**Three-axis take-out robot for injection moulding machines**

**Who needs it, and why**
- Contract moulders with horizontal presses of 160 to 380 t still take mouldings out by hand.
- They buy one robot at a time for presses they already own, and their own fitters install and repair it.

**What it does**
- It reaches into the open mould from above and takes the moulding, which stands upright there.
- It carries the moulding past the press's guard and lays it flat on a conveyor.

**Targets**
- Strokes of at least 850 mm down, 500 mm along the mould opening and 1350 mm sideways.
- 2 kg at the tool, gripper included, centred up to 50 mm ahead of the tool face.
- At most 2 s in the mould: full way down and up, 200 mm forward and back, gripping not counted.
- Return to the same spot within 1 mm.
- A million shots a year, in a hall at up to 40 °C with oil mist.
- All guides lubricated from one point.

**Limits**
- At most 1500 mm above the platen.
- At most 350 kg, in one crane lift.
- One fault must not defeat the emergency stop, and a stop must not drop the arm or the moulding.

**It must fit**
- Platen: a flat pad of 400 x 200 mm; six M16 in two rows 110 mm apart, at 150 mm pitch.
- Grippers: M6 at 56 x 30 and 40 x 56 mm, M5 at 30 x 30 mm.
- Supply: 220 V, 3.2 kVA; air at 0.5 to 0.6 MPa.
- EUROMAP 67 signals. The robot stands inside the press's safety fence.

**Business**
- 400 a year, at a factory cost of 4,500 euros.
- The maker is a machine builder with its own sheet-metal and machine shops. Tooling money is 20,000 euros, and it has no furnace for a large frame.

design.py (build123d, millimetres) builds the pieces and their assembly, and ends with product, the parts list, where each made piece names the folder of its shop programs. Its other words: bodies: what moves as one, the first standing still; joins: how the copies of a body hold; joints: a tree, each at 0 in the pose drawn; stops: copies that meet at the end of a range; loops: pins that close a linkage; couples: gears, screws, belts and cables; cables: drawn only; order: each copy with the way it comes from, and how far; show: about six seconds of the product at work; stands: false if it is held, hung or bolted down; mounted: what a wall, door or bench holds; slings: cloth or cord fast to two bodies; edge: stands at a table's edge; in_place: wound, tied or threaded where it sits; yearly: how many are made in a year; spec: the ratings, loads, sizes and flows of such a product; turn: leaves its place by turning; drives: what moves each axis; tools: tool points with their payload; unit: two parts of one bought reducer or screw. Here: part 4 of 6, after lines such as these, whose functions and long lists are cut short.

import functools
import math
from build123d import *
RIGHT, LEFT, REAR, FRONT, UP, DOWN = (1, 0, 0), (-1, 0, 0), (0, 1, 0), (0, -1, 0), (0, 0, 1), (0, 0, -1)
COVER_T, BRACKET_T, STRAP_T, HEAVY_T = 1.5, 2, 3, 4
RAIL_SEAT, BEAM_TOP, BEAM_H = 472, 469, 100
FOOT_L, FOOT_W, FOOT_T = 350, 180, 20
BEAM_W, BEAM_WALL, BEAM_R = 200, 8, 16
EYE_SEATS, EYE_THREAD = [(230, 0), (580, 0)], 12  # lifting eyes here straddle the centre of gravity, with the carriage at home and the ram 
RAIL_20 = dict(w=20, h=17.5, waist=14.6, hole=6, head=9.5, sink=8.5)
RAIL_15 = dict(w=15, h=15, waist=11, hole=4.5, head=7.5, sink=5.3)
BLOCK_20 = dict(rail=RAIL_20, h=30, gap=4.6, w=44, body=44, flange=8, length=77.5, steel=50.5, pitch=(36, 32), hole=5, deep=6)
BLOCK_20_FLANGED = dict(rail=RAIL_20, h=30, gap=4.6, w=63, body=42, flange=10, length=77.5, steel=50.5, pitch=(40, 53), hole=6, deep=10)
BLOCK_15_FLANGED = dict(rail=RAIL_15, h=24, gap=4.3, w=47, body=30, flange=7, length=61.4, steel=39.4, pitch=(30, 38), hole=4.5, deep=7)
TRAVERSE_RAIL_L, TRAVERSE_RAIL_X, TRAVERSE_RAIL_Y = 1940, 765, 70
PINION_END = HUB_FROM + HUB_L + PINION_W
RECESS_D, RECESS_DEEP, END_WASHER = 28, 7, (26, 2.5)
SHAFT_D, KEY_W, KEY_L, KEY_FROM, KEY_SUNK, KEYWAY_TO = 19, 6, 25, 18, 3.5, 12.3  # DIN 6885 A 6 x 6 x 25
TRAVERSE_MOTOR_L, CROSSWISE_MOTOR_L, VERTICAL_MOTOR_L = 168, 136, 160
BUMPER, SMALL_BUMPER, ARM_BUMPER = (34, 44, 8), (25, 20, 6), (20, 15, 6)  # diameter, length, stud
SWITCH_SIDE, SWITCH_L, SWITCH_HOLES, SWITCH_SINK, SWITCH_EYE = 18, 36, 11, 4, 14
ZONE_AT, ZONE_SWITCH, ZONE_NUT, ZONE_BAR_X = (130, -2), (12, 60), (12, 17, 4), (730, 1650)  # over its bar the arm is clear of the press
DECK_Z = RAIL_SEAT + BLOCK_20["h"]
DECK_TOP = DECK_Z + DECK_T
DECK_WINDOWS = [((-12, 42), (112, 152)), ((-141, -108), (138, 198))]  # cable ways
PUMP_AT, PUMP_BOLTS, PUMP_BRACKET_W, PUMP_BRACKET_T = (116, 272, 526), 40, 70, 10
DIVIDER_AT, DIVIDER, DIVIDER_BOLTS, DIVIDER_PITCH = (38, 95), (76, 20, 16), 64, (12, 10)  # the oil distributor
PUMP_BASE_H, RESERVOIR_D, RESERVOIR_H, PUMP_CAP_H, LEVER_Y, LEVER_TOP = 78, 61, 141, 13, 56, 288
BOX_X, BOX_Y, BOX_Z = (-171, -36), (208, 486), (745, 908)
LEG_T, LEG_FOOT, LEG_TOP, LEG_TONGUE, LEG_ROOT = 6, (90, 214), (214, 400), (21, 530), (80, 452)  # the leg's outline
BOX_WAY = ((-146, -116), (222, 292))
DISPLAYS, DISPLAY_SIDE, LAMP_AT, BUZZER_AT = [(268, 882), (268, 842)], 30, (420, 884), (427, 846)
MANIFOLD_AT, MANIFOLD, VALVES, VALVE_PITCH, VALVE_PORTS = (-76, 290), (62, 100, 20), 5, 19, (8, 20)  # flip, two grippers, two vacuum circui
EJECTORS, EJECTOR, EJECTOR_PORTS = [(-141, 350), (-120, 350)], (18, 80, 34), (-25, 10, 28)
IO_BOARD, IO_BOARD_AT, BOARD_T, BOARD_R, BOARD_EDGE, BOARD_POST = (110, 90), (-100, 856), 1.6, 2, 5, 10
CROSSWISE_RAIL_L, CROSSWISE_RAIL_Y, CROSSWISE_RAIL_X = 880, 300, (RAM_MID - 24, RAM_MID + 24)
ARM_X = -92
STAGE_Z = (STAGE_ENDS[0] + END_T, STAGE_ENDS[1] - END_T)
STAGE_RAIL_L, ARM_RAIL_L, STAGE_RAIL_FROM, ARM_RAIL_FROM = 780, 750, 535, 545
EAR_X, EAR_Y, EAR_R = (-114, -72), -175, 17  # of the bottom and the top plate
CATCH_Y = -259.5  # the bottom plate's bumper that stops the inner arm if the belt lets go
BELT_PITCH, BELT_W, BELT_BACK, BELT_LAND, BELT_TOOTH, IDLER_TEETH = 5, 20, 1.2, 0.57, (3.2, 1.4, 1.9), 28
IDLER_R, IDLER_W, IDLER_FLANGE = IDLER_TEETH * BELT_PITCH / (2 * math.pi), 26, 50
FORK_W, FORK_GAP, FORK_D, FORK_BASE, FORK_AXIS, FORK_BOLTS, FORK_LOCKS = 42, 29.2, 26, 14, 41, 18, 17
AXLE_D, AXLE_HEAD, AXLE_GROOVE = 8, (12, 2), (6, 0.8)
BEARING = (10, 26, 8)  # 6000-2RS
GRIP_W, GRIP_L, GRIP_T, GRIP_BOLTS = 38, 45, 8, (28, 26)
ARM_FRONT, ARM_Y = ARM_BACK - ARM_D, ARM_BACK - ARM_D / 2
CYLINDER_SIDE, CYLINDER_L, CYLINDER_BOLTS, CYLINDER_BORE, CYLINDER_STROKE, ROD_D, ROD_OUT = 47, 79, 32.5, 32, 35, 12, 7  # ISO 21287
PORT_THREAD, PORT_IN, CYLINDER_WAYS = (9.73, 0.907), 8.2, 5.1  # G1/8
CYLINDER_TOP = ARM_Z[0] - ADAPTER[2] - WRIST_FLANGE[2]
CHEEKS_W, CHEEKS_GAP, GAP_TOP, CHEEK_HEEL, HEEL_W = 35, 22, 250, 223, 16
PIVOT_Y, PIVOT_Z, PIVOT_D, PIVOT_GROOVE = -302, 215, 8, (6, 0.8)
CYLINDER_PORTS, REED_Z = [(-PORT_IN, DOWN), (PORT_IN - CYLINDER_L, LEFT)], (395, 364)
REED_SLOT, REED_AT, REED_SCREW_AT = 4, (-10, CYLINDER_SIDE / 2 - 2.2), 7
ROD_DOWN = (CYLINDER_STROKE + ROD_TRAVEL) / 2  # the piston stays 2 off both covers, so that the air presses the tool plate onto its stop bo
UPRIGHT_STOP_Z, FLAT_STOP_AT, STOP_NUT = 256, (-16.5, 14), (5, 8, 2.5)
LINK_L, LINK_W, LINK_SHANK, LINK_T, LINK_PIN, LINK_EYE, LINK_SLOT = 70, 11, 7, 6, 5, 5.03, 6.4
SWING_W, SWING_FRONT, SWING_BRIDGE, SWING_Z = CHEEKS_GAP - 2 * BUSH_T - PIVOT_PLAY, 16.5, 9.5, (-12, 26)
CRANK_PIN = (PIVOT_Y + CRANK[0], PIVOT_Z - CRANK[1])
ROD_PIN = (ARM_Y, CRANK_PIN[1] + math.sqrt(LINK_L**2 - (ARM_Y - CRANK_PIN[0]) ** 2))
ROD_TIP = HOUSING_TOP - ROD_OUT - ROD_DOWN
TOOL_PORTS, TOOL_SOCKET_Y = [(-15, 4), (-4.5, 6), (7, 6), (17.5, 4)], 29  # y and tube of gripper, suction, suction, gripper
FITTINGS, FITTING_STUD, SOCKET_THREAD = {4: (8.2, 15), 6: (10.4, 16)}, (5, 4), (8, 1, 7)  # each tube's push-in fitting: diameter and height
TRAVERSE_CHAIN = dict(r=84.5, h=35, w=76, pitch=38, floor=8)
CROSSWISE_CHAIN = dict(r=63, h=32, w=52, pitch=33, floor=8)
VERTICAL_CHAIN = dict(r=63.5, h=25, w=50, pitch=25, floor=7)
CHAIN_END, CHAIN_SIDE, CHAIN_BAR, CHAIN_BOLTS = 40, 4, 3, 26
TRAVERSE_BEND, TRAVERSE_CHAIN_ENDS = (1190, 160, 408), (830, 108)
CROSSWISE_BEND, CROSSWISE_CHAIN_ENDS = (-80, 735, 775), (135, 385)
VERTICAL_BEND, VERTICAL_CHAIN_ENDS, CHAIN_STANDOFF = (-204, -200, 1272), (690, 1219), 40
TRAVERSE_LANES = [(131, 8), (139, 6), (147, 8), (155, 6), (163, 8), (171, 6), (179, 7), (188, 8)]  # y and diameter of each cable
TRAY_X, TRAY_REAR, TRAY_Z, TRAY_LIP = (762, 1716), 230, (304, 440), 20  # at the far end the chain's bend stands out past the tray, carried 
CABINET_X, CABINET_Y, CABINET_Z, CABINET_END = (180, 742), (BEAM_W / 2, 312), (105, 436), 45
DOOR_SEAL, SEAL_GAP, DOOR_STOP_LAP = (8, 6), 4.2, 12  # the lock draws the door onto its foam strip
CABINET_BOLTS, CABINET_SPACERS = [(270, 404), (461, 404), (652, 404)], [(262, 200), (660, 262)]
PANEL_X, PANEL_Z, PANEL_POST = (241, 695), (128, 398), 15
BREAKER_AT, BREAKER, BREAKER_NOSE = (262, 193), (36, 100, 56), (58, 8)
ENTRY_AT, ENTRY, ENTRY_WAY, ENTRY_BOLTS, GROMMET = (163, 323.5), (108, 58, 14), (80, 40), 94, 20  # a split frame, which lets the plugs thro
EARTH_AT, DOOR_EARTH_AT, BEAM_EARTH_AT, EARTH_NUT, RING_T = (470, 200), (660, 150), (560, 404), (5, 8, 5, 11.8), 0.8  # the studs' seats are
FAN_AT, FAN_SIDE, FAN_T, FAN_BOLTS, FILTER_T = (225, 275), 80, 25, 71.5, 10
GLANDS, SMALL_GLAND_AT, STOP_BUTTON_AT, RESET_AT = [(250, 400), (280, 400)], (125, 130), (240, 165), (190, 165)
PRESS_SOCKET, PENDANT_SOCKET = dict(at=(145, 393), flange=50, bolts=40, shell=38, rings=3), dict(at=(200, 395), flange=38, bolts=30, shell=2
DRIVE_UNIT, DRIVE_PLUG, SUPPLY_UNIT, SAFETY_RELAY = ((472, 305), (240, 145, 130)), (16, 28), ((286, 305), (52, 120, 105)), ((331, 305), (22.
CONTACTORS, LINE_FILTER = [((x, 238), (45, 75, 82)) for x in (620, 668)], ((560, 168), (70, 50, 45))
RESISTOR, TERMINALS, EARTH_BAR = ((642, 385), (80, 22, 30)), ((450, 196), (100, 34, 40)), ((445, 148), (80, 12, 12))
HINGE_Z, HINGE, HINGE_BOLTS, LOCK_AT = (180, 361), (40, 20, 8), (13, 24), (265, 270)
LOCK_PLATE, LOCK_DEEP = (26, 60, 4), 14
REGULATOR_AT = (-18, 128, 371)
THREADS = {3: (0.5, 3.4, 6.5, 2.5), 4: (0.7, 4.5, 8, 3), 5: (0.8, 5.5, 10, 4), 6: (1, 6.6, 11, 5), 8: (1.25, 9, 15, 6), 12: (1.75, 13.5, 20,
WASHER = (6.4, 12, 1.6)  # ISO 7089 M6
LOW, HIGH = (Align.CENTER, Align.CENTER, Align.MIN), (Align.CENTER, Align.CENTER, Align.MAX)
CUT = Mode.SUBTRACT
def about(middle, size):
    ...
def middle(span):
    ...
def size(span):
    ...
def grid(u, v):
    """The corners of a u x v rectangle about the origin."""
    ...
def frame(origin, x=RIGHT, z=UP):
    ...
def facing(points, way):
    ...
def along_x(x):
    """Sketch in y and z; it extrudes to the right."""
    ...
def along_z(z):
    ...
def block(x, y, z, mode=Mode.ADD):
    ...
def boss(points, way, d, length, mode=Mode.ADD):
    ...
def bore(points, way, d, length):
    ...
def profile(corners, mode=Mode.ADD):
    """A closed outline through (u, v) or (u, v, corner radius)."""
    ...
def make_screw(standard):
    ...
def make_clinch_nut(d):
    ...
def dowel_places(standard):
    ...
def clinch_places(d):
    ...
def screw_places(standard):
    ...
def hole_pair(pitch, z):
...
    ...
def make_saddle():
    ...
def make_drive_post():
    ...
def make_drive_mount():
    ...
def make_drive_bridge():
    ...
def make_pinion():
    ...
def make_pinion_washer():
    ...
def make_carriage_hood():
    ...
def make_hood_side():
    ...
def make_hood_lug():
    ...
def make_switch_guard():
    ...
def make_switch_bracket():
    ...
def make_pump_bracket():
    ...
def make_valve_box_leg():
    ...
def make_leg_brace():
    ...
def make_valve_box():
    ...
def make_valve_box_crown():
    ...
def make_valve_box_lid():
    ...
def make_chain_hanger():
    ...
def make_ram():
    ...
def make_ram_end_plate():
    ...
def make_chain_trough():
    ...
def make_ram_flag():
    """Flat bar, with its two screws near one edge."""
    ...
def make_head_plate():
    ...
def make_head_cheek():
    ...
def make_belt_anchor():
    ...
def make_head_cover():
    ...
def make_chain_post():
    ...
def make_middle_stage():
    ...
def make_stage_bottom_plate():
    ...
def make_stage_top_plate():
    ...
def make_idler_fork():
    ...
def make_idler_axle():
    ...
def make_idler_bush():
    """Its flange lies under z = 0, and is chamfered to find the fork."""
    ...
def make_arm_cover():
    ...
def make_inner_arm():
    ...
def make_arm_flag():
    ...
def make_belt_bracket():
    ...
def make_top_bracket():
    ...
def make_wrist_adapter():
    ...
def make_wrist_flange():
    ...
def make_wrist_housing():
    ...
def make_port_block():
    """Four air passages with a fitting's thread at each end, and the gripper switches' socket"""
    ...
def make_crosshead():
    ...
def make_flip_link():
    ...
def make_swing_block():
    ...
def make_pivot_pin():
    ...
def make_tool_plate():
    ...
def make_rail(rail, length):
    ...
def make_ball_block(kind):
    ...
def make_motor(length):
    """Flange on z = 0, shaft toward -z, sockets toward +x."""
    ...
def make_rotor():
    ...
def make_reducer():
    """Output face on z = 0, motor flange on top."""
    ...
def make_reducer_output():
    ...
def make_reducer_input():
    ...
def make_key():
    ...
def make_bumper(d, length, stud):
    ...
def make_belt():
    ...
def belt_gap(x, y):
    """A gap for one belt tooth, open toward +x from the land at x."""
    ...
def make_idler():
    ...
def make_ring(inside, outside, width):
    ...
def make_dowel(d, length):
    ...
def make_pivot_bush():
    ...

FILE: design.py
def make_e_clip(groove, outside, t):
    with BuildPart() as clip:
        with BuildSketch():
            Circle(outside / 2)
            Circle(groove / 2, mode=CUT)
            profile([(0, -0.42 * groove), (outside / 2, -0.42 * groove), (outside / 2, 0.42 * groove), (0, 0.42 * groove)], CUT)
        extrude(amount=t)
    return clip.part


@functools.cache
def make_belt_grip():
    """Toothed face on z = 0."""
    with BuildPart() as grip:
        Box(GRIP_W, GRIP_L, GRIP_T, align=LOW)
        with BuildSketch(Plane((0, 0, 0), DOWN, RIGHT)):
            for k in range(GRIP_L // BELT_PITCH):
                profile(belt_gap(0, (k + 0.5) * BELT_PITCH - GRIP_L / 2))
        extrude(amount=GRIP_W / 2, both=True, mode=CUT)
        bore(GRIP_SEATS, DOWN, THREADS[4][1], GRIP_T)
    return grip.part


def make_chain(chain, runs, tapped_sides, closed=False):
    """Side bands with a pin hole at each link, cross bars, and a solid floor in both end links."""
    r, h, w, pitch = chain["r"], chain["h"], chain["w"], chain["pitch"]
    bend = round(math.pi * r / pitch)
    steps = [(Pos(-(k + 0.5) * pitch, side * r), Pos(-(k + 1) * pitch, side * r)) for side, run in zip((-1, 1), runs) for k in range(int((run - CHAIN_END) // pitch))]
    steps += [(Rot(0, 0, -(k + 0.5) * 180 / bend) * Pos(0, r), Rot(0, 0, -k * 180 / bend) * Pos(0, r)) for k in range(bend)]

    def band(inner, outer, mode=Mode.ADD):
        profile([(-runs[0], -outer), (outer, -outer, outer), (outer, outer, outer), (-runs[1], outer), (-runs[1], inner), (inner, inner, inner), (inner, -inner, inner), (-runs[0], -inner)], mode)

    with BuildPart() as links:
        with BuildSketch():
            band(r - h / 2, r + h / 2)
            with Locations(*[joint * Pos(0, side * h / 2) for _, joint in steps for side in (-1, 1)]):
                Rectangle(1.2 if closed else 0.42 * pitch, 2 if closed else 2 * CHAIN_BAR + 2, mode=CUT)
        extrude(amount=w / 2 - CHAIN_SIDE, both=True)
        with BuildSketch():
            band(r - h / 2 + CHAIN_BAR, r + h / 2 - CHAIN_BAR)
            for side, run in zip((-1, 1), runs):
                with Locations((CHAIN_END / 2 - run, side * (r + h / 2 - chain["floor"] / 2))):
                    Rectangle(CHAIN_END, chain["floor"], mode=CUT)
                with Locations((CHAIN_END / 2 - run - 2, side * (r - h / 2))):
                    Rectangle(CHAIN_END - 4, 2 * CHAIN_BAR + 2)
        extrude(amount=w / 2 - CHAIN_SIDE, both=True, mode=CUT)
        with BuildSketch(along_z(-w / 2), along_z(w / 2 - CHAIN_SIDE)):
            band(r - h / 2, r + h / 2)
            if not closed:
                with Locations(*[joint for _, joint in steps]):
                    Circle(3, mode=CUT)
        extrude(amount=CHAIN_SIDE)
        for side, run in zip((-1, 1), runs):
            bore(chain_bolts(Location(), chain, run, side), (0, -side, 0), 5 if side in tapped_sides else THREADS[5][1], chain["floor"])
    return links.part


# ---------------------------------------------------------------- bought: air and oil

def make_cylinder():
    """Rear face on z = 0, rod toward -z, ports toward +y."""
    half = CYLINDER_SIDE / 2
    with BuildPart() as body:
        with BuildSketch():
            RectangleRounded(CYLINDER_SIDE, CYLINDER_SIDE, 4)
            with Locations(*grid(CYLINDER_BOLTS, CYLINDER_BOLTS)):
                Circle(CYLINDER_WAYS / 2, mode=CUT)
            with Locations(*[Rot(0, 0, turn) * Pos(way * REED_AT[0], REED_AT[1]) for turn in (0, 180, 270) for way in (-1, 1)]):  # C-slots for the reed switches
                Circle(REED_SLOT / 2, mode=CUT)
                Rectangle(2.8, REED_SLOT, align=(Align.CENTER, Align.MIN), mode=CUT)
        extrude(amount=-CYLINDER_L)
        bore([(0, 0, -16)], DOWN, CYLINDER_BORE, CYLINDER_STROKE + 12)
        bore([(0, 0, -CYLINDER_L)], UP, ROD_D + 0.1, 16)
        bore([(0, half, z) for z, _ in CYLINDER_PORTS], FRONT, PORT_THREAD[0], 7)
    return body.part


def make_piston_rod():
    with BuildPart() as rod:
        boss([(0, 0, -16 - ROD_DOWN)], DOWN, CYLINDER_BORE - 0.1, 12)
        boss([(0, 0, ROD_TIP - CYLINDER_TOP)], UP, ROD_D, CYLINDER_TOP - ROD_TIP - 20 - ROD_DOWN)
        bore([(0, 0, ROD_TIP - CYLINDER_TOP)], UP, 8, 14)
    return rod.part


def make_reed_switch():
    with BuildPart() as switch:
        Cylinder(REED_SLOT / 2 - 0.01, 22)
        bore([(0, REED_SLOT, REED_SCREW_AT)], FRONT, REED_SCREWS.d, 2 * REED_SLOT)
    return switch.part


def make_flow_valve():
    """A banjo with its G1/8 stud toward -z and its hose toward +x."""
    with BuildPart() as valve:
        boss([(0, 0, 0)], DOWN, PORT_THREAD[0], 6)
        boss([(0, 0, 0)], UP, 14, 13)
        boss([(0, 0, 13)], UP, 6, 2)
        boss([(0, 0, 6)], RIGHT, 8, 13)
        bore([(13, 0, 6)], LEFT, 4, 5)
    return valve.part


def make_fitting(tube):
    """Round, with a hexagon socket inside; its stud points to -z."""
    d, high = FITTINGS[tube]
    with BuildPart() as fitting:
        Cylinder(d / 2, high - 2, align=LOW)
        Cylinder(tube / 2 + 1, high - 1, align=LOW)
        boss([(0, 0, high - 1)], UP, d - 0.5, 1)  # release collar
        Cylinder(FITTING_STUD[0] / 2, FITTING_STUD[1], align=HIGH)
        bore([(0, 0, 2)], UP, tube, high)
        with BuildSketch():
            RegularPolygon(1.25, 6, major_radius=False)
        extrude(amount=FITTING_STUD[1], both=True, mode=CUT)
    return fitting.part


def make_tool_socket():
    """Its thread points to -z."""
    with BuildPart() as socket:
        with BuildSketch():
            RegularPolygon(5, 6, major_radius=False)
        extrude(amount=3)
        Cylinder(4.8, 10, align=LOW)
        Cylinder(SOCKET_THREAD[0] / 2, SOCKET_THREAD[2], align=HIGH)
        bore([(0, 0, 4)], UP, 8, 6)
        boss([(0, 0, 4)], UP, 5.4, 5)
        bore([(u, v, 9) for u, v in grid(2.5, 2.5)], DOWN, 1, 4)
    return socket.part


def make_valve_manifold():
    """The flip valve uses both its outlets; each of the others uses the first, and has a plug in the second."""
    wide, long, high = MANIFOLD
    with BuildPart() as manifold:
        Box(wide, long, high, align=LOW)
        for k in range(VALVES):
            with Locations((0, VALVE_PITCH * (k - 2), high)):
                Box(wide - 4, 18, 26, align=LOW)
                with Locations((-14, 0, 26)):
                    Box(22, 16, 12, align=LOW)  # both coils and their plug
            for port, x in enumerate(VALVE_PORTS):
                boss([(x, VALVE_PITCH * (k - 2), high + 26)], UP, 9, 2 if k and port else 8)
        bore([(u, v, 0) for u, v in MANIFOLD_BOLTS], UP, 4, 11)
    return manifold.part


def make_ejector():
    wide, long, high = EJECTOR
    with BuildPart() as ejector:
        Box(wide, long, high, align=LOW)
        boss([(0, long / 2, high / 2)], REAR, 14, 24)  # silencer
        boss([(0, y, high) for y in EJECTOR_PORTS], UP, 10, 8)  # air in, suction, sensing
        bore([(u, v, 0) for u, v in EJECTOR_BOLTS], UP, 4, 11)
    return ejector.part


def make_vacuum_switch():
    with BuildPart() as switch:
        Box(DISPLAY_SIDE, DISPLAY_SIDE, 9, align=LOW)
        Box(DISPLAY_SIDE - 3, DISPLAY_SIDE - 3, 24, align=HIGH)
        block(about(0, DISPLAY_SIDE), about(0, 10), (-COVER_T - 4, -COVER_T))  # panel clips
        block(about(0, 24), (-2, 13), (8, 9), CUT)
        block(about(0, 26), (-3, 14), (7, 8.2), CUT)  # the display lies behind the bezel
        boss([(u, -9, 9) for u in (-8, 0, 8)], UP, 4, 1)
    return switch.part


def make_display():
    with BuildPart() as glass:
        block(about(0, 26), (-3, 14), (7, 8.2))
    return glass.part


@functools.cache
def make_panel_nut(d, across, t):
    with BuildPart() as nut:
        with BuildSketch():
            RegularPolygon(across / 2, 6, major_radius=False)
            Circle(d / 2, mode=CUT)
        extrude(amount=-t)
    return nut.part


def make_nut(d, across, t):
    with BuildPart() as nut:
        with BuildSketch():
            RegularPolygon(across / 2, 6, major_radius=False)
        extrude(amount=t)
        Hole(d / 2)
    return nut.part


def make_earth_nut():
    d, across, t, flange = EARTH_NUT
    with BuildPart() as nut:
        add(make_nut(d, across, t))
        Cylinder(flange / 2, 1, align=LOW)
        Hole(d / 2)
    return nut.part


def make_ring_terminal():
    """The lead leaves toward +x."""
    with BuildPart() as terminal:
        Cylinder(4.75, RING_T, align=LOW)
        block((0, 9), about(0, 4), (0, RING_T))
        boss([(7.3, 0, 2)], RIGHT, 4.9, 10.5)
        Hole(2.65)
    return terminal.part


def make_lamp():
    with BuildPart() as lamp:
        Cylinder(14.5, 16, align=LOW)
        fillet(lamp.faces().sort_by(Axis.Z)[-1].edges(), 3)
        Cylinder(11, 24, align=HIGH)
    return lamp.part


def make_buzzer():
    with BuildPart() as buzzer:
        with BuildSketch():
            SlotCenterToCenter(48, 10)
            with GridLocations(48, 0, 2, 1):
                Circle(1.5, mode=CUT)
        extrude(amount=-7)
        Cylinder(15, 12, align=HIGH)
        bore([(0, 0, 0)], DOWN, 5, 4)
    return buzzer.part


def make_pump_body():
    top = PUMP_BASE_H + RESERVOIR_H
    with BuildPart() as pump:
        block(about(0, 56), (-30, 26), (0, 16))
        block(about(0, 44), (-30, 22), (16, PUMP_BASE_H - 10))
        boss([(0, -30, 58)], REAR, 26, 66)  # pump barrel
        boss([(0, 36, 58)], REAR, 10, LEVER_Y - 36 - 12)  # plunger
        boss([(22, 4, 30), (22, -14, 52)], RIGHT, 15, 9)  # outlet and vent plug
        boss([(20, 20, 28)], REAR, 6, 30)
        block(about(0, 30), (26, LEVER_Y - 15), (0, 14))
        boss([(0, 0, PUMP_BASE_H - 10)], UP, RESERVOIR_D + 3, 10)
        boss([(0, 0, PUMP_BASE_H)], UP, 8, RESERVOIR_H)  # tie rod
        boss([(0, 0, top)], UP, RESERVOIR_D + 3, PUMP_CAP_H - 3)
        boss([(0, 0, top)], UP, 34, PUMP_CAP_H + 3)
        block(about(0, 26), (RESERVOIR_D / 2 - 4, LEVER_Y + 10), (top, top + 12))  # the lever's clip
        block(about(0, 14), about(LEVER_Y - 2, 16), (top, top + 12), CUT)
        for way in (-1, 1):
            block((way * 9, way * 13), (26, LEVER_Y + 6), (2, 12))
            boss([(way * 9, LEVER_Y + 2, 7), (way * 9, LEVER_Y, 60)], (way, 0, 0), 14, 6)
            block((way * 9, way * 12), (24, LEVER_Y), (55, 65))
        bore([(way * PUMP_BOLTS / 2, 0, 0) for way in (-1, 1)], UP, 6, 12)
    return pump.part


def make_oil_distributor():
    with BuildPart() as divider:
        Box(*DIVIDER, align=LOW)
        with Locations((0, 0, DIVIDER[2])):
            with GridLocations(*DIVIDER_PITCH, 4, 2):  # metering outlets
                Cylinder(4, 6, align=LOW)
        bore(hole_pair(DIVIDER_BOLTS, 0), UP, THREADS[4][1], DIVIDER[2])
    return divider.part


def make_edge_grommet():
    """It lines the valve box's cable way; its groove starts on z = 0."""
    wide, long, panel = size(BOX_WAY[0]), size(BOX_WAY[1]), LEG_T + COVER_T
    with BuildPart() as grommet:
        for z, high, lip in ((-1.5, 1.5, 1.5), (0, panel, 0), (panel, 1.5, 1.5)):
            with BuildSketch(along_z(z)):
                RectangleRounded(wide + 2 * lip, long + 2 * lip, 8 + lip)
                RectangleRounded(wide - 3, long - 3, 6.5, mode=CUT)
            extrude(amount=high)
    return grommet.part


def make_pump_reservoir():
    with BuildPart() as glass:
        boss([(0, 0, PUMP_BASE_H)], UP, RESERVOIR_D, RESERVOIR_H)
        bore([(0, 0, PUMP_BASE_H)], UP, RESERVOIR_D - 6, RESERVOIR_H)
    return glass.part


def make_pump_lever():
    neck = PUMP_BASE_H + RESERVOIR_H - 4
    with BuildPart() as lever:
        with BuildSketch(along_x(-9)):
            profile([(LEVER_Y - 12, -7, 6), (LEVER_Y + 16, -7, 8), (LEVER_Y + 13, 70, 30), (LEVER_Y + 6, neck), (LEVER_Y - 10, neck), (LEVER_Y - 12, 70)])
        extrude(amount=18)
        block(about(0, 14), about(LEVER_Y - 2, 16), (neck, neck + 30))
        with BuildSketch(Plane((0, LEVER_Y - 2, 0), RIGHT, FRONT)):
            profile([(0, neck + 28), (7, neck + 28), (14, LEVER_TOP - 24, 30), (14, LEVER_TOP, 4), (0, LEVER_TOP)])
        revolve(axis=Axis((0, LEVER_Y - 2, 0), UP))
    return lever.part


def make_regulator_body():
    front = BEAM_W / 2 - REGULATOR_AT[1]
    with BuildPart() as body:
        with BuildSketch(along_z(-31)):
            RectangleRounded(50, 50, 5)
        extrude(amount=62)
        block(about(0, 32), (25, 31), about(0, 32))  # gauge and pressure switch
        block(about(0, 40), (front, -25), (18, 31))
        block(about(0, 90), (front, front + BRACKET_T), (18, 42))
        boss([(-25, 0, 0)], LEFT, 16, 34)
        boss([(-31, 0, 0)], LEFT, 24, 16)  # the venting valve's sleeve
        boss([(25, 0, 0)], RIGHT, 16, 14)
        bore([tuple(Vector(p) - Vector(REGULATOR_AT)) for p in REGULATOR_SCREWS.seats], FRONT, THREADS[6][1], BRACKET_T)
    return body.part


def make_regulator_knob():
    with BuildPart() as knob:
        boss([(0, 0, 31)], UP, 36, 56)
        chamfer(knob.faces().sort_by(Axis.Z)[-1].edges(), 2)
    return knob.part


def make_regulator_bowl():
    with BuildPart() as bowl:
        boss([(0, 0, -31)], DOWN, 38, 72)
        fillet(bowl.faces().sort_by(Axis.Z)[0].edges(), 6)
        boss([(0, 0, -103)], DOWN, 12, 24)  # drain
    return bowl.part


# ---------------------------------------------------------------- bought: electrics

def make_proximity_switch(from_top=False):
    """A ring marks its active face; the lead leaves the end with the screws."""
    with BuildPart() as switch:
        Box(SWITCH_L, SWITCH_SIDE, SWITCH_SIDE, align=LOW)
        chamfer(switch.edges().filter_by(Axis.X).group_by(Axis.Z)[-1], 0.4)
        with Locations(*[(u, v, SWITCH_SIDE) for u, v in SWITCH_BOLTS]):
            CounterBoreHole(THREADS[3][1] / 2, 2.9, SWITCH_SINK)
        with BuildSketch(Plane((SWITCH_L / 4, 0, SWITCH_SIDE), z_dir=UP) if from_top else Plane((SWITCH_L / 2, 0, SWITCH_SIDE / 2), z_dir=RIGHT)):
            Circle(SWITCH_EYE / 2)
            Circle(SWITCH_EYE / 2 - 1, mode=CUT)
        extrude(amount=-0.3, mode=CUT)
    return switch.part


def make_zone_switch():
    """Its active face lies on z = 0."""
    with BuildPart() as switch:
        Cylinder(ZONE_SWITCH[0] / 2, ZONE_SWITCH[1], align=LOW)
        chamfer(switch.edges().filter_by(GeomType.CIRCLE), 0.6)
    return switch.part


def make_unit(unit, fins=0, ways=0):
    """A cased unit on lugs, with cooling slots or a row of screw terminals in its face."""
    width, height, depth = unit[1]
    with BuildPart() as case:
        Box(width, height, depth, align=LOW)
        with Locations(*ears(unit)):
            Box(13, 13, 2, align=LOW)
            Hole(THREADS[4][1] / 2, 2)
        if fins:
            with Locations((0, height / 6, depth)):
                with GridLocations(width / (fins + 1), 0, fins, 1):
                    Box(3, height / 2, 3, align=HIGH, mode=CUT)
        if ways:
            with Locations((0, -height / 2 + 9, depth)):
                with GridLocations(width / (ways + 1), 0, ways, 1):
                    Cylinder(2.5, 5, align=HIGH, mode=CUT)
    return case.part


def make_drive_unit():
    """A keyed plug for each motor and encoder cable stands out of its right side, in line with the cable entry."""
    (x, z), (width, _, _) = DRIVE_UNIT
    with BuildPart() as drive:
        add(make_unit(DRIVE_UNIT, 24, 20))
        for y, height in ENTRY_WAYS[:6]:
            block((-width / 2 - DRIVE_PLUG[1], -width / 2), about(height - z, DRIVE_PLUG[0]), about(y - PANEL_Y, DRIVE_PLUG[0]))
    return drive.part


def make_breaker():
    wide, high, deep = BREAKER
    with BuildPart() as breaker:
        Box(wide, high, deep, align=HIGH)
        Box(wide, BREAKER_NOSE[0], BREAKER_NOSE[1], align=LOW)
        block(about(0, wide - 4), (-22, -15), (BREAKER_NOSE[1], BREAKER_NOSE[1] + 7))  # toggle
        bore([(u, v, 0) for u, v in grid(18, 80)], DOWN, 7, 8)
    return breaker.part


def make_fan():
    with BuildPart() as fan:
        with BuildSketch():
            RectangleRounded(FAN_SIDE, FAN_SIDE, 4)
            Circle(FAN_SIDE / 2 - 2.5, mode=CUT)
            with Locations(*grid(FAN_BOLTS, FAN_BOLTS)):
                Circle(THREADS[4][1] / 2, mode=CUT)
        extrude(amount=FAN_T)
        boss([(0, 0, 2)], UP, 32, FAN_T - 2)
        with Locations((0, 0, 11)):
            with PolarLocations(25, 7):
                Box(22, 1.2, 16, rotation=(40, 0, 0))
        with BuildSketch(along_z(FAN_T - 2)):  # finger guard
            for r in (31, 24):
                Circle(r)
                Circle(r - 2, mode=CUT)
            Rectangle(FAN_SIDE - 2, 3)
            Rectangle(3, FAN_SIDE - 2)
        extrude(amount=2)
    return fan.part


def make_fan_filter():
    """A frame round a mat of knitted mesh; the fan's screws hold it."""
    with BuildPart() as mat:
        with BuildSketch():
            RectangleRounded(FAN_SIDE, FAN_SIDE, 4)
            with Locations(*grid(FAN_BOLTS, FAN_BOLTS)):
                Circle(THREADS[4][1] / 2, mode=CUT)
        extrude(amount=FILTER_T)
        bore([(0, 0, FILTER_T)], DOWN, FAN_SIDE - 8, 2)
    return mat.part


def make_gland(d, across, cable_d):
    with BuildPart() as gland:
        with BuildSketch():
            RegularPolygon(across / 2, 6, major_radius=False)
        extrude(amount=0.8 * d)
        boss([(0, 0, 0.8 * d)], UP, d, 0.4 * d)
        fillet(gland.faces().sort_by(Axis.Z)[-1].edges(), d / 5)
        boss([(0, 0, 0)], DOWN, d, 10)
        Hole(cable_d / 2 + 0.2)
    return gland.part


def make_socket(kind):
    shell = kind["shell"]
    with BuildPart() as socket:
        with BuildSketch():
            RectangleRounded(kind["flange"], kind["flange"], 3)
            with Locations(*grid(kind["bolts"], kind["bolts"])):
                Circle(THREADS[3][1] / 2, mode=CUT)
        extrude(amount=3)
        boss([(0, 0, -14)], UP, shell - 3, 14)
        boss([(0, 0, 3)], UP, shell, 15)
        bore([(0, 0, 18)], DOWN, shell - 5, 12)
        block(about(0, 3), (shell / 2 - 4, shell / 2 - 2), (6, 18))  # key
        with Locations((0, 0, 6)):
            Cylinder(0.75, 8, align=LOW)
            for ring in range(1, kind["rings"] + 1):
                with PolarLocations(4.2 * ring, 6 * ring):
                    Cylinder(0.75, 8, align=LOW)
    return socket.part


def make_button(mushroom):
    with BuildPart() as button:
        boss([(0, 0, 0)], UP, 30, 14)
        boss([(0, 0, 14)], UP, *((40, 12) if mushroom else (22, 2)))
        fillet(button.faces().sort_by(Axis.Z)[-1].edges(), 6 if mushroom else 1)
        boss([(0, 0, 0)], DOWN, 22, 40)
    return button.part


def make_cable_entry():
    with BuildPart() as entry:
        with BuildSketch():
            RectangleRounded(*ENTRY[:2], 4)
            with GridLocations(ENTRY_BOLTS, 0, 2, 1):
                Circle(THREADS[4][1] / 2, mode=CUT)
            for (y, z), (_, d) in zip(ENTRY_WAYS, TRAVERSE_LANES):
                with Locations((y - ENTRY_AT[0], z - ENTRY_AT[1])):
                    Circle(d / 2 + 0.2, mode=CUT)
        extrude(amount=ENTRY[2])
        with BuildSketch(along_z(ENTRY[2])):  # the seams round its eight slit grommets
            with GridLocations(GROMMET, GROMMET, 4, 2):
                Rectangle(GROMMET - 0.4, GROMMET - 0.4)
                Rectangle(GROMMET - 2, GROMMET - 2, mode=CUT)
        extrude(amount=-1, mode=CUT)
    return entry.part


def make_standoff(d, across, length, stud=0):
    with BuildPart() as post:
        with BuildSketch():
            RegularPolygon(across / 2, 6, major_radius=False)
        extrude(amount=length)
        bore([(0, 0, 0)], UP, d, length / 3 if stud else length)
        if stud:
            boss([(0, 0, length)], UP, d, stud)
    return post.part


def make_hinge_leaf(side):
    """The jamb's leaf (side 1) carries the pin and the outer knuckles."""
    length, width, knuckle = HINGE
    with BuildPart() as leaf:
        block((side * (knuckle / 2 + 0.2), side * width), (-knuckle / 2, 1.5 - knuckle / 2), about(0, length))
        for z in [(-length / 2, -8.1), (8.1, length / 2)] if side > 0 else [(-8, 8)]:
            boss([(0, 0, z[0])], UP, knuckle, size(z))
            block((0, side * width / 2), (-knuckle / 2, 1.5 - knuckle / 2), z)
        boss([(0, 0, -length / 2)], UP, 4 if side > 0 else 4.1, length, Mode.ADD if side > 0 else CUT)
        bore([(side * HINGE_BOLTS[0], 0, way * HINGE_BOLTS[1] / 2) for way in (-1, 1)], FRONT, THREADS[4][1], knuckle)
    return leaf.part


def make_lock_barrel():
    wide, high, t = LOCK_PLATE
    with BuildPart() as barrel:
        with BuildSketch():
            RectangleRounded(wide, high, 2)
        extrude(amount=t)
        boss([(0, 0, 0)], DOWN, 19, LOCK_DEEP - 0.1)
        Hole(5.05)
        bore([(0, 0, t)], DOWN, 15, t + 3)
    return barrel.part


def make_lock_insert():
    """A double-bit key turns it."""
    with BuildPart() as insert:
        boss([(0, 0, -LOCK_DEEP)], UP, 10, LOCK_DEEP - 3)
        boss([(0, 0, -3)], UP, 14.8, 1.5)
        boss([(0, 0, -1.5)], UP, 5, 5)
        block(about(0, 2), about(0, 9), (-1.5, 3.5))
        block(about(0, 6), about(0, 6), (-LOCK_DEEP - 2, -LOCK_DEEP))
        bore([(0, 0, -LOCK_DEEP - 2)], UP, 4, 9)
    return insert.part


def make_lock_tongue():
    """Cranked, on the insert's square; its end is pressed to a ramp on three sides, which finds the door stop and draws the door in."""
    reach, behind, root = LOCK_AT[0] - DOOR_X[0], DOOR_STOP_Y - CABINET_Y[1], (-LOCK_DEEP - 2, -LOCK_DEEP)
    with BuildPart() as tongue:
        block((-9, 20), about(0, 16), root)
        block((18, reach), about(0, 20), (root[0], behind - 3.5))
        for z, back in ((behind - 3.5, 0), (behind, 7)):
            with BuildSketch(Plane((18, 0, z))):
                Rectangle(reach - 18 - back, 20 - 2 * back, align=(Align.MIN, Align.CENTER))
        loft()
        block((20, reach - 2), about(0, 16), (root[0], behind - 5.5), CUT)
        block(about(0, 6), about(0, 6), root, CUT)
    return tongue.part


def make_door_seal():
    """As it is before the door squeezes it."""
    with BuildPart() as seal:
        Box(DOOR_SEAL[0], size(DOOR_Z) - 40, DOOR_SEAL[1], align=LOW)
    return seal.part


# ---------------------------------------------------------------- assembly

def placed(make):
    return make.place * make()


PIVOT = frame((ARM_X - CHEEKS_W / 2, PIVOT_Y, PIVOT_Z), REAR, RIGHT)
LINK_PLACE = frame((ARM_X, *CRANK_PIN), (0, ROD_PIN[0] - CRANK_PIN[0], ROD_PIN[1] - CRANK_PIN[1]), RIGHT)
CYLINDER_PLACE, LOCK_PLACE = Pos(ARM_X, ARM_Y, CYLINDER_TOP), frame((LOCK_AT[0], CABINET_Y[1], LOCK_AT[1]), LEFT, REAR)
BEARINGS = [idler * Pos(0, 0, z) for idler in IDLERS for z in (-IDLER_W / 2, IDLER_W / 2 - BEARING[2])]
IDLER_BUSHES = [idler * frame((0, 0, -way[2] * IDLER_W / 2), RIGHT, way) for idler in IDLERS for way in (UP, DOWN)]
PIVOT_BUSHES = [frame((ARM_X + way[0] * SWING_W / 2, PIVOT_Y, PIVOT_Z), REAR, way) for way in (LEFT, RIGHT)]
STANDOFF_STUD, SEAL_X = 6, DOOR_X[0] + DOOR_STOP_LAP / 2

if __name__ == "__main__":
    assembly = Compound(children=[
        Location() * make_foot_plate(),  # Foot plate-1
        placed(make_pedestal_front),  # Pedestal front-1
        placed(make_pedestal_rear),  # Pedestal rear-1
        placed(make_pedestal_web),  # Pedestal web-1
        placed(make_pedestal_rib),  # Pedestal rib-1
        placed(make_pedestal_belly),  # Pedestal belly-1
        placed(make_pedestal_top),  # Pedestal top-1
        placed(make_traverse_beam),  # Traverse beam-1
        *[Pos(x, y, BEAM_TOP) * make_eye_boss() for x, y in EYE_SEATS],  # Eye boss
        *[place * make_end_cap() for place in CAP_PLACES],  # End cap
        *[place * make_rail_pad() for place in TRAVERSE_RAILS],  # Rail pad
        *[place * make_rail(RAIL_20, TRAVERSE_RAIL_L) for place in TRAVERSE_RAILS],  # Traverse rail
        TRAVERSE_RACK * make_rack_riser(),  # Rack riser-1
        TRAVERSE_RACK * make_traverse_rack(),  # Traverse rack-1
        *[place * make_stop_block() for place in STOPS],  # Stop block
        *[place * make_bumper(*BUMPER) for place in BUMPERS],  # Bumper
        *[place * make_switch_flag() for place in FLAGS],  # Switch flag
        ZONE_BAR * make_zone_bar(),  # Zone bar-1
        placed(make_chain_tray),  # Chain tray-1
        TRAVERSE_CHAIN_PLACE * make_chain(TRAVERSE_CHAIN, TRAVERSE_RUNS, [-1]),  # Traverse chain-1
        Pos(REGULATOR_AT) * make_regulator_body(),  # Regulator body-1
        Pos(REGULATOR_AT) * make_regulator_knob(),  # Regulator knob-1
        Pos(REGULATOR_AT) * make_regulator_bowl(),  # Regulator bowl-1
        placed(make_cabinet_shell),  # Cabinet shell-1
        placed(make_cabinet_right_end),  # Cabinet right end-1
        placed(make_cabinet_left_end),  # Cabinet left end-1
        placed(make_door_stop),  # Door stop-1
        placed(make_cabinet_door),  # Cabinet door-1
        frame((SEAL_X, CABINET_Y[1] - BRACKET_T, middle(DOOR_Z)), RIGHT, FRONT) * make_door_seal(),  # Door seal-1
        *[place * Pos(0, 0, z) * make_earth_nut() for place in EARTH_STUDS for z in (0, EARTH_NUT[2] + RING_T)],  # Earth nut
        *[place * Pos(0, 0, EARTH_NUT[2]) * make_ring_terminal() for place in EARTH_STUDS],  # Ring terminal
        placed(make_back_plate),  # Back plate-1
        placed(make_breaker_strap),  # Breaker strap-1
        *[frame((x, FOOT_W / 2, z), RIGHT, REAR) * make_cabinet_spacer() for x, z in CABINET_SPACERS],  # Cabinet spacer
        *[frame((x, CABINET_Y[0] + BRACKET_T, z), RIGHT, REAR) * make_standoff(4, 8, PANEL_POST) for x, z in PANEL_POSTS],  # Panel post
        *[place * make_standoff(3, 5.5, BOARD_POST) for place in BOARD_POSTS],  # Board post
        on_panel(DRIVE_UNIT[0]) * make_drive_unit(),  # Drive unit-1
        on_panel(SUPPLY_UNIT[0]) * make_unit(SUPPLY_UNIT, 6, 6),  # Power supply-1
        on_panel(SAFETY_RELAY[0]) * make_unit(SAFETY_RELAY, 0, 3),  # Safety relay-1
        *[on_panel(unit[0]) * make_unit(unit, 0, 4) for unit in CONTACTORS],  # Contactor
        on_panel(EARTH_BAR[0]) * make_unit(EARTH_BAR, 0, 8),  # Earth bar-1
        on_panel(LINE_FILTER[0]) * make_unit(LINE_FILTER, 0, 5),  # Line filter-1
        on_panel(RESISTOR[0]) * make_unit(RESISTOR, 10),  # Braking resistor-1
        on_panel(TERMINALS[0]) * make_unit(TERMINALS, 0, 12),  # Terminal strip-1
        RELAY_BOARD_PLACE * make_relay_board(),  # Relay board-1
        frame((CABINET_X[1] - BRACKET_T, *BREAKER_AT), REAR, RIGHT) * make_breaker(),  # Circuit breaker-1
        frame((CABINET_X[1], *ENTRY_AT), REAR, RIGHT) * make_cable_entry(),  # Cable entry-1
        on_left_wall(FAN_AT) * make_fan(),  # Fan-1
        on_left_wall(FAN_AT) * Pos(0, 0, FAN_T) * make_fan_filter(),  # Fan filter-1
        *[on_left_wall(at) * make_gland(20, 24, 10) for at in GLANDS],  # Cable gland
        *[on_left_wall(at) * Pos(0, 0, -BRACKET_T) * make_panel_nut(20, 24, 5) for at in GLANDS],  # Gland nut
        on_left_wall(SMALL_GLAND_AT) * make_gland(12, 15, 4),  # Small gland-1

        on_left_wall(SMALL_GLAND_AT) * Pos(0, 0, -BRACKET_T) * make_panel_nut(12, 17, 5),  # Small gland nut-1
        on_left_wall(PRESS_SOCKET["at"]) * make_socket(PRESS_SOCKET),  # Press socket-1
        on_left_wall(PENDANT_SOCKET["at"]) * make_socket(PENDANT_SOCKET),  # Panel socket-1
        on_left_wall(STOP_BUTTON_AT) * make_button(True),  # Emergency stop-1
        on_left_wall(RESET_AT) * make_button(False),  # Reset button-1
        on_left_wall(STOP_BUTTON_AT) * Pos(0, 0, -BRACKET_T) * make_panel_nut(22, 27, 5),  # Panel nut-1
        on_box_wall(LAMP_AT) * Pos(0, 0, -COVER_T) * make_panel_nut(22, 27, 5),  # Panel nut-2
        on_left_wall(RESET_AT) * Pos(0, 0, -BRACKET_T) * make_panel_nut(22, 27, 5),  # Panel nut-3
        *[place * make_hinge_leaf(1) for place in HINGES],  # Jamb leaf
        *[place * make_hinge_leaf(-1) for place in HINGES],  # Door leaf
        LOCK_PLACE * make_lock_barrel(),  # Lock barrel-1
        LOCK_PLACE * make_lock_insert(),  # Lock insert-1
        LOCK_PLACE * make_lock_tongue(),  # Lock tongue-1
        LOCK_PLACE * Pos(0, 0, -BRACKET_T) * make_panel_nut(19, 22, 4),  # Lock nut-1
        *[place * make_ball_block(BLOCK_20_FLANGED) for place in TRAVERSE_BLOCKS],  # Traverse block
        placed(make_carriage_plate),  # Carriage plate-1
        placed(make_saddle),  # Saddle-1
        *[place * make_ball_block(BLOCK_20) for place in CROSSWISE_BLOCKS + STAGE_BLOCKS],  # Ball block
        placed(make_drive_post),  # Drive post-1
        DRIVES[1] * make_drive_bridge(),  # Drive bridge-1
        *[place * make_drive_mount() for place in DRIVES[::2]],  # Drive mount
        *[place * make_reducer() for place in DRIVES],  # Reducer case
        *[place * make_reducer_output() for place in DRIVES],  # Reducer output
        *[place * make_reducer_input() for place in DRIVES],  # Reducer input
        *[place * frame((SHAFT_D / 2 - KEY_SUNK, 0, -KEY_FROM - KEY_L / 2), UP, RIGHT) * make_key() for place in DRIVES],  # Parallel key
        *[place * make_pinion() for place in DRIVES],  # Pinion
        *[place * Pos(0, 0, RECESS_DEEP - PINION_END) * make_pinion_washer() for place in DRIVES],  # Pinion washer
        MOTORS[0] * make_motor(TRAVERSE_MOTOR_L),  # Traverse motor-1
        MOTORS[0] * make_rotor(),  # Traverse rotor-1
        MOTORS[1] * make_motor(CROSSWISE_MOTOR_L),  # Crosswise motor-1
        MOTORS[1] * make_rotor(),  # Crosswise rotor-1
        MOTORS[2] * make_motor(VERTICAL_MOTOR_L),  # Vertical motor-1
        MOTORS[2] * make_rotor(),  # Vertical rotor-1
        placed(make_carriage_hood),  # Carriage hood-1
        placed(make_hood_side),  # Hood side-1
        *[place * make_hood_lug() for place in LUGS],  # Hood lug
        placed(make_switch_guard),  # Switch guard-1
        placed(make_switch_bracket),  # Switch bracket-1
        *[place * make_proximity_switch() for place in ORANGE_SWITCHES],  # Home switch
        *[place * make_proximity_switch() for place in YELLOW_SWITCHES],  # Limit switch
        STAGE_SWITCH * make_proximity_switch(from_top=True),  # Vertical limit switch-1
        ZONE_PLACE * make_zone_switch(),  # Zone switch-1
        *[Pos(*ZONE_AT, z) * make_panel_nut(*ZONE_NUT) for z in (DECK_Z, DECK_TOP + ZONE_NUT[2])],  # Switch nut
        placed(make_pump_bracket),  # Pump bracket-1
        Pos(PUMP_AT) * make_pump_body(),  # Oil pump body-1
        Pos(PUMP_AT) * make_pump_reservoir(),  # Oil pump reservoir-1
        Pos(PUMP_AT) * make_pump_lever(),  # Oil pump lever-1
        Pos(*DIVIDER_AT, DECK_TOP) * make_oil_distributor(),  # Oil distributor-1
        Pos(*map(middle, BOX_WAY), BOX_Z[0] - LEG_T) * make_edge_grommet(),  # Edge grommet-1
        placed(make_valve_box_leg),  # Valve box leg-1
        placed(make_leg_brace),  # Leg brace-1
        placed(make_valve_box),  # Valve box-1
        placed(make_valve_box_crown),  # Valve box crown-1
        placed(make_valve_box_lid),  # Valve box lid-1
        *[Pos(x, y, CROSSWISE_CHAIN_TOP) * make_chain_hanger() for x, y, _ in HANGER_SCREWS.seats],  # Chain hanger
        Pos(*MANIFOLD_AT, BOX_FLOOR) * make_valve_manifold(),  # Valve manifold-1
        *[Pos(*at, BOX_FLOOR) * make_ejector() for at in EJECTORS],  # Vacuum generator
        *[on_box_wall(at) * make_vacuum_switch() for at in DISPLAYS],  # Vacuum switch
        *[on_box_wall(at) * make_display() for at in DISPLAYS],  # Vacuum display
        on_box_wall(LAMP_AT) * make_lamp(),  # Signal lamp-1
        on_box_wall(BUZZER_AT) * Pos(0, 0, -COVER_T) * make_buzzer(),  # Buzzer-1
        IO_BOARD_PLACE * make_valve_board(),  # Valve board-1
        CROSSWISE_CHAIN_PLACE * make_chain(CROSSWISE_CHAIN, CROSSWISE_RUNS, [1]),  # Crosswise chain-1
        placed(make_ram),  # Ram-1
        placed(make_ram_end_plate),  # Ram end plate-1
        *[place * make_rail(RAIL_20, CROSSWISE_RAIL_L) for place in CROSSWISE_RAILS],  # Crosswise rail
        CROSSWISE_RACK * make_crosswise_rack(),  # Crosswise rack-1
        placed(make_chain_trough),  # Chain trough-1
        *[place * make_ram_flag() for place in RAM_FLAGS],  # Ram flag
        placed(make_head_plate),  # Head plate-1
        placed(make_head_cheek),  # Head cheek-1
        placed(make_belt_anchor),  # Belt anchor-1
        placed(make_head_cover),  # Head cover-1
        placed(make_chain_post),  # Chain post-1
        VERTICAL_CHAIN_PLACE * make_chain(VERTICAL_CHAIN, VERTICAL_RUNS, [-1, 1], closed=True),  # Vertical chain-1
        placed(make_middle_stage),  # Middle stage-1
        *[place * make_stage_flag() for place in STAGE_FLAGS],  # Stage flag
        STAGE_RAIL * make_rail(RAIL_20, STAGE_RAIL_L),  # Stage rail-1
        ARM_RAIL * make_rail(RAIL_15, ARM_RAIL_L),  # Arm rail-1
        VERTICAL_RACK * make_vertical_rack(),  # Vertical rack-1
        placed(make_stage_bottom_plate),  # Stage bottom plate-1
        placed(make_stage_top_plate),  # Stage top plate-1
        frame((EAR_X[1], EAR_Y, STAGE_Z[1]), RIGHT, DOWN) * make_bumper(*SMALL_BUMPER),  # Small bumper-1
        Pos(ARM_X, CATCH_Y, STAGE_Z[0]) * make_bumper(*ARM_BUMPER),  # Arm bumper-1
        *[place * make_idler_fork() for place in FORKS],  # Idler fork
        *[place * make_idler() for place in IDLERS],  # Idler pulley
        *[place * make_ring(15.1, *BEARING[1:]) for place in BEARINGS],  # Bearing outer ring
        *[place * make_ring(BEARING[0], 15.1, BEARING[2]) for place in BEARINGS],  # Bearing inner ring
        *[place * make_idler_bush() for place in IDLER_BUSHES],  # Idler bush
        *[place * frame((0, 0, FORK_W / 2), RIGHT, DOWN) * make_idler_axle() for place in IDLERS],  # Idler axle
        *[place * frame((0, 0, -FORK_W / 2 - 0.15), RIGHT, DOWN) * make_e_clip(AXLE_GROOVE[0], 12, 0.7) for place in IDLERS],  # Axle clip
        IDLERS[0] * make_belt(),  # Timing belt-1
        *[place * make_belt_grip() for place in GRIPS],  # Belt clamp
        placed(make_arm_cover),  # Arm cover-1
        placed(make_inner_arm),  # Inner arm-1
        ARM_FLAG * make_arm_flag(),  # Arm flag-1
        *[place * make_ball_block(BLOCK_15_FLANGED) for place in ARM_BLOCKS],  # Arm block
        placed(make_belt_bracket),  # Belt bracket-1
        placed(make_top_bracket),  # Top bracket-1
        *[frame((x, TOP_BRACKET_Y, z), RIGHT, REAR) * make_standoff(5, 10, CHAIN_STANDOFF, STANDOFF_STUD) for x, _, z in STANDOFF_SCREWS.seats],  # Chain standoff
        placed(make_wrist_adapter),  # Wrist adapter-1
        placed(make_wrist_flange),  # Wrist flange-1
        CYLINDER_PLACE * make_cylinder(),  # Flip cylinder-1
        CYLINDER_PLACE * make_piston_rod(),  # Piston rod-1
        *[Pos(ARM_X + REED_AT[0], ARM_Y + REED_AT[1], z) * make_reed_switch() for z in REED_Z],  # Reed switch
        *[CYLINDER_PLACE * frame((0, CYLINDER_SIDE / 2, z), way, REAR) * make_flow_valve() for z, way in CYLINDER_PORTS],  # Flow valve
        placed(make_wrist_housing),  # Wrist housing-1
        placed(make_port_block),  # Port block-1
        *[place * make_fitting(4) for place in FITTING_PLACES[4]],  # Gripper fitting
        *[place * make_fitting(6) for place in FITTING_PLACES[6]],  # Suction fitting
        frame((PORT_X, ARM_Y + TOOL_SOCKET_Y, PORT_Z[0]), REAR, DOWN) * make_tool_socket(),  # Tool socket-1
        *[place * make_nut(*STOP_NUT) for place in STOP_NUTS],  # Stop nut
        placed(make_crosshead),  # Crosshead-1
        LINK_PLACE * make_flip_link(),  # Flip link-1
        *[frame((ARM_X - 8, *at), REAR, RIGHT) * make_dowel(LINK_PIN, 16) for at in (ROD_PIN, CRANK_PIN)],  # Link pin
        placed(make_swing_block),  # Swing block-1
        *[place * make_pivot_bush() for place in PIVOT_BUSHES],  # Pivot bush
        PIVOT * make_pivot_pin(),  # Pivot pin-1
        PIVOT * Pos(0, 0, CHEEKS_W + 0.15) * make_e_clip(PIVOT_GROOVE[0], 12, 0.7),  # Pivot clip-1
        placed(make_tool_plate),  # Tool plate-1
        *[place * make_dowel(4, 16) for place in dowel_places("ISO2338 4x16")],  # Dowel 4x16
        *[place * make_dowel(6, 20) for place in dowel_places("ISO2338 6x20")],  # Dowel 6x20
        *[place * make_dowel(8, 20) for place in dowel_places("ISO2338 8x20")],  # Dowel 8x20
        *[place * make_dowel(10, 30) for place in dowel_places("ISO2338 10x30")],  # Dowel 10x30
        *[place * make_clinch_nut(3) for place in clinch_places(3)],  # Clinch nut M3
        *[place * make_clinch_nut(4) for place in clinch_places(4)],  # Clinch nut M4
        *[place * Pos(0, 0, -WASHER[2]) * make_ring(*WASHER) for row in SLOT_SCREWS for place in facing(row.seats, row.out)],  # Washer
        *[place * make_screw("ISO4026 M2.5x4") for place in screw_places("ISO4026 M2.5x4")],  # Set screw M2.5x4
        *[place * make_screw("ISO4026 M5x16") for place in screw_places("ISO4026 M5x16")],  # Set screw M5x16
        *[place * make_screw("ISO4026 M5x25") for place in screw_places("ISO4026 M5x25")],  # Set screw M5x25
        *[place * make_screw("ISO4017 M5x12") for place in screw_places("ISO4017 M5x12")],  # Hexagon bolt M5x12
        *[place * make_screw("ISO4017 M5x30") for place in screw_places("ISO4017 M5x30")],  # Hexagon bolt M5x30
        *[place * make_screw("ISO4762 M3x18") for place in screw_places("ISO4762 M3x18")],  # Cap screw M3x18
        *[place * make_screw("ISO4762 M3x20") for place in screw_places("ISO4762 M3x20")],  # Cap screw M3x20
        *[place * make_screw("ISO4762 M3x30") for place in screw_places("ISO4762 M3x30")],  # Cap screw M3x30
        *[place * make_screw("ISO4762 M4x8") for place in screw_places("ISO4762 M4x8")],  # Cap screw M4x8
        *[place * make_screw("ISO4762 M4x12") for place in screw_places("ISO4762 M4x12")],  # Cap screw M4x12
        *[place * make_screw("ISO4762 M4x14") for place in screw_places("ISO4762 M4x14")],  # Cap screw M4x14
        *[place * make_screw("ISO4762 M4x16") for place in screw_places("ISO4762 M4x16")],  # Cap screw M4x16
        *[place * make_screw("ISO4762 M4x18") for place in screw_places("ISO4762 M4x18")],  # Cap screw M4x18
        *[place * make_screw("ISO4762 M4x20") for place in screw_places("ISO4762 M4x20")],  # Cap screw M4x20
        *[place * make_screw("ISO4762 M4x25") for place in screw_places("ISO4762 M4x25")],  # Cap screw M4x25
        *[place * make_screw("ISO4762 M4x40") for place in screw_places("ISO4762 M4x40")],  # Cap screw M4x40
        *[place * make_screw("ISO4762 M5x16") for place in screw_places("ISO4762 M5x16")],  # Cap screw M5x16
        *[place * make_screw("ISO4762 M5x20") for place in screw_places("ISO4762 M5x20")],  # Cap screw M5x20
        *[place * make_screw("ISO4762 M5x25") for place in screw_places("ISO4762 M5x25")],  # Cap screw M5x25
        *[place * make_screw("ISO4762 M5x70") for place in screw_places("ISO4762 M5x70")],  # Cap screw M5x70
        *[place * make_screw("ISO4762 M5x100") for place in screw_places("ISO4762 M5x100")],  # Cap screw M5x100
        *[place * make_screw("ISO4762 M6x16") for place in screw_places("ISO4762 M6x16")],  # Cap screw M6x16
        *[place * make_screw("ISO4762 M6x20") for place in screw_places("ISO4762 M6x20")],  # Cap screw M6x20
        *[place * make_screw("ISO4762 M6x25") for place in screw_places("ISO4762 M6x25")],  # Cap screw M6x25
        *[place * make_screw("ISO4762 M6x40") for place in screw_places("ISO4762 M6x40")],  # Cap screw M6x40
        *[place * make_screw("ISO4762 M8x12") for place in screw_places("ISO4762 M8x12")],  # Cap screw M8x12
        *[place * make_screw("ISO4762 M8x20") for place in screw_places("ISO4762 M8x20")],  # Cap screw M8x20
        *[place * make_screw("ISO4762 M8x25") for place in screw_places("ISO4762 M8x25")],  # Cap screw M8x25
        *[place * make_screw("ISO4762 M8x30") for place in screw_places("ISO4762 M8x30")],  # Cap screw M8x30
        *[place * make_screw("ISO4762 M8x35") for place in screw_places("ISO4762 M8x35")],  # Cap screw M8x35
        *[place * make_screw("ISO7380 M3x6") for place in screw_places("ISO7380 M3x6")],  # Button screw M3x6
        *[place * make_screw("ISO7380 M3x8") for place in screw_places("ISO7380 M3x8")],  # Button screw M3x8
        *[place * make_screw("ISO7380 M3x20") for place in screw_places("ISO7380 M3x20")],  # Button screw M3x20
        *[place * make_screw("ISO7380 M4x6") for place in screw_places("ISO7380 M4x6")],  # Button screw M4x6
        *[place * make_screw("ISO7380 M4x8") for place in screw_places("ISO7380 M4x8")],  # Button screw M4x8
        *[place * make_screw("ISO7380 M4x10") for place in screw_places("ISO7380 M4x10")],  # Button screw M4x10
        *[place * make_screw("ISO7380 M4x12") for place in screw_places("ISO7380 M4x12")],  # Button screw M4x12
        *[place * make_screw("ISO7380 M4x20") for place in screw_places("ISO7380 M4x20")],  # Button screw M4x20
        *[place * make_screw("ISO7380 M5x8") for place in screw_places("ISO7380 M5x8")],  # Button screw M5x8
        *[place * make_screw("ISO7380 M5x10") for place in screw_places("ISO7380 M5x10")],  # Button screw M5x10
        *[place * make_screw("ISO7380 M5x12") for place in screw_places("ISO7380 M5x12")],  # Button screw M5x12
        *[place * make_screw("ISO7380 M5x16") for place in screw_places("ISO7380 M5x16")],  # Button screw M5x16
        *[place * make_screw("ISO7380 M6x10") for place in screw_places("ISO7380 M6x10")],  # Button screw M6x10
        *[place * make_screw("ISO7380 M6x16") for place in screw_places("ISO7380 M6x16")],  # Button screw M6x16
        *[place * make_screw("ISO10642 M3x10") for place in screw_places("ISO10642 M3x10")],  # Countersunk screw M3x10
        *[place * make_screw("ISO10642 M4x12") for place in screw_places("ISO10642 M4x12")],  # Countersunk screw M4x12
        *[place * make_screw("ISO10642 M4x20") for place in screw_places("ISO10642 M4x20")],  # Countersunk screw M4x20
        *[place * make_screw("ISO10642 M5x30") for place in screw_places("ISO10642 M5x30")],  # Countersunk screw M5x30
        *[place * make_screw("ISO10642 M6x16") for place in screw_places("ISO10642 M6x16")],  # Countersunk screw M6x16
    ])


# ---------------------------------------------------------------- cables and hoses

def run(body, *corners, r):
    """Points and directions along a polyline whose corners are bent to the radius r."""
    points = [Vector(p) for p in corners]
    ways = [(b - a).normalized() for a, b in zip(points, points[1:])]
    stations = [(points[0], ways[0])]
    for corner, before, after in zip(points[1:], ways, ways[1:]):
        leg = r * math.tan(math.radians(before.get_angle(after)) / 2)
        stations += [(corner - before * leg, before), (corner + after * leg, after)]
    stations.append((points[-1], ways[-1]))
    kept = [s for k, s in enumerate(stations) if k == 0 or (s[0] - stations[k - 1][0]).length > 0.5]
    return [[body, [round(v, 2) for v in p], [round(v, 4) for v in way]] for p, way in kept]


def chain_bend(body, place, chain, across, out=0):
    """Round a chain's bend from its fixed run to its moving run, in a lane that lies across from its middle."""
    turns = [place * Rot(0, 0, angle) * Pos(0, -chain["r"] - out, across) for angle in (0, 90, 180)]
    return [[body, [round(v, 2) for v in t.position], [round(v, 4) for v in t.x_axis.direction]] for t in turns]


def backwards(stations):
    return [[body, p, [-v for v in way]] for body, p, way in stations[::-1]]


def cable(d, colour, stations):
    return {"d": d, "finish": f"{colour} plastic", "through": stations}


def wire(d, colour, body, *corners):
    return cable(d, colour, run(body, *corners, r=3 * d))


LOW_RUN, HIGH_RUN = about(TRAVERSE_BEND[2], 2 * TRAVERSE_CHAIN["r"])
DRIVE_RIGHT = DRIVE_UNIT[0][0] + DRIVE_UNIT[1][0] / 2
RISER_X, BOX_RUN, RAM_RUN = DECK_WINDOWS[1][0][0] + 13, CROSSWISE_BEND[2] + CROSSWISE_CHAIN["r"], CROSSWISE_BEND[2] - CROSSWISE_CHAIN["r"]
ON_DECK, PORT_HOSE_Y = DECK_TOP + 2.5, CYLINDER_SIDE / 2 + 6
DECK_LANES = (2, 1, 3, 4, 0)  # the switch leads' places side by side, counted from the carriage plate's rear edge
# The lines to the wrist: diameter; x and height in the crosswise chain; x and y in the arm, from its middle
WRIST_LINES = {"suction 1": (6, -78.5, 3.2, -23.4, -6.9), "suction 2": (6, -78.5, -3.2, -23.4, -0.8), "gripper 1": (4, -73, 2.2, -18.2, -7.9), "gripper 2": (4, -73, -2.2, -18.2, -3.8),
               "face down": (4, -68.6, 2.2, -18.2, 0.3), "upright": (4, -68.6, -2.2, -18.2, 4.4), "flip 0": (3, -64.6, 2, -24.9, 3.5), "flip 90": (3, -64.6, -2, -24.9, 6.5), "grippers": (3, -61, 0, -21.7, 6.5)}


def to_carriage(lane, *onward, start=None):
    """From the drive unit's plug, or from another start, through the cable entry and the traverse chain to the carriage."""
    y, d = TRAVERSE_LANES[lane]
    entry = [(TRAY_X[0] + 10, *ENTRY_WAYS[lane]), (TRAVERSE_CHAIN_ENDS[0] - 10, y, LOW_RUN)] if lane < len(ENTRY_WAYS) else []
    first = run("frame", *(start or [(DRIVE_RIGHT + DRIVE_PLUG[1], *ENTRY_WAYS[lane])]), *entry, (TRAVERSE_CHAIN_ENDS[0] + CHAIN_END, y, LOW_RUN), r=3 * d)
    last = run("carriage", (TRAVERSE_CHAIN_ENDS[1] + CHAIN_END, y, HIGH_RUN), *onward, r=3 * d)
    return first + chain_bend("frame", TRAVERSE_CHAIN_PLACE, TRAVERSE_CHAIN, TRAVERSE_BEND[1] - y) + last


def into_box(lane, x, y):
    """Up behind the saddle and through the valve box's floor."""
    lane_y = TRAVERSE_LANES[lane][0]
    return [(RISER_X, lane_y, HIGH_RUN), (RISER_X, lane_y, 560), (x, y, 700)]


def to_ram(d, x, out, *onward):
    """From the valve box through the crosswise chain to the ram."""
    last = run("ram", (x, CROSSWISE_CHAIN_ENDS[0] + CHAIN_END, RAM_RUN - out), *onward, r=3 * d)
    return backwards(chain_bend("carriage", CROSSWISE_CHAIN_PLACE, CROSSWISE_CHAIN, x - CROSSWISE_BEND[0], out)) + last


def chain_mouth(x, out=0):
    return [(x, CROSSWISE_CHAIN_ENDS[1] - 30, BOX_RUN + out), (x, CROSSWISE_CHAIN_ENDS[1] + CHAIN_END, BOX_RUN + out)]
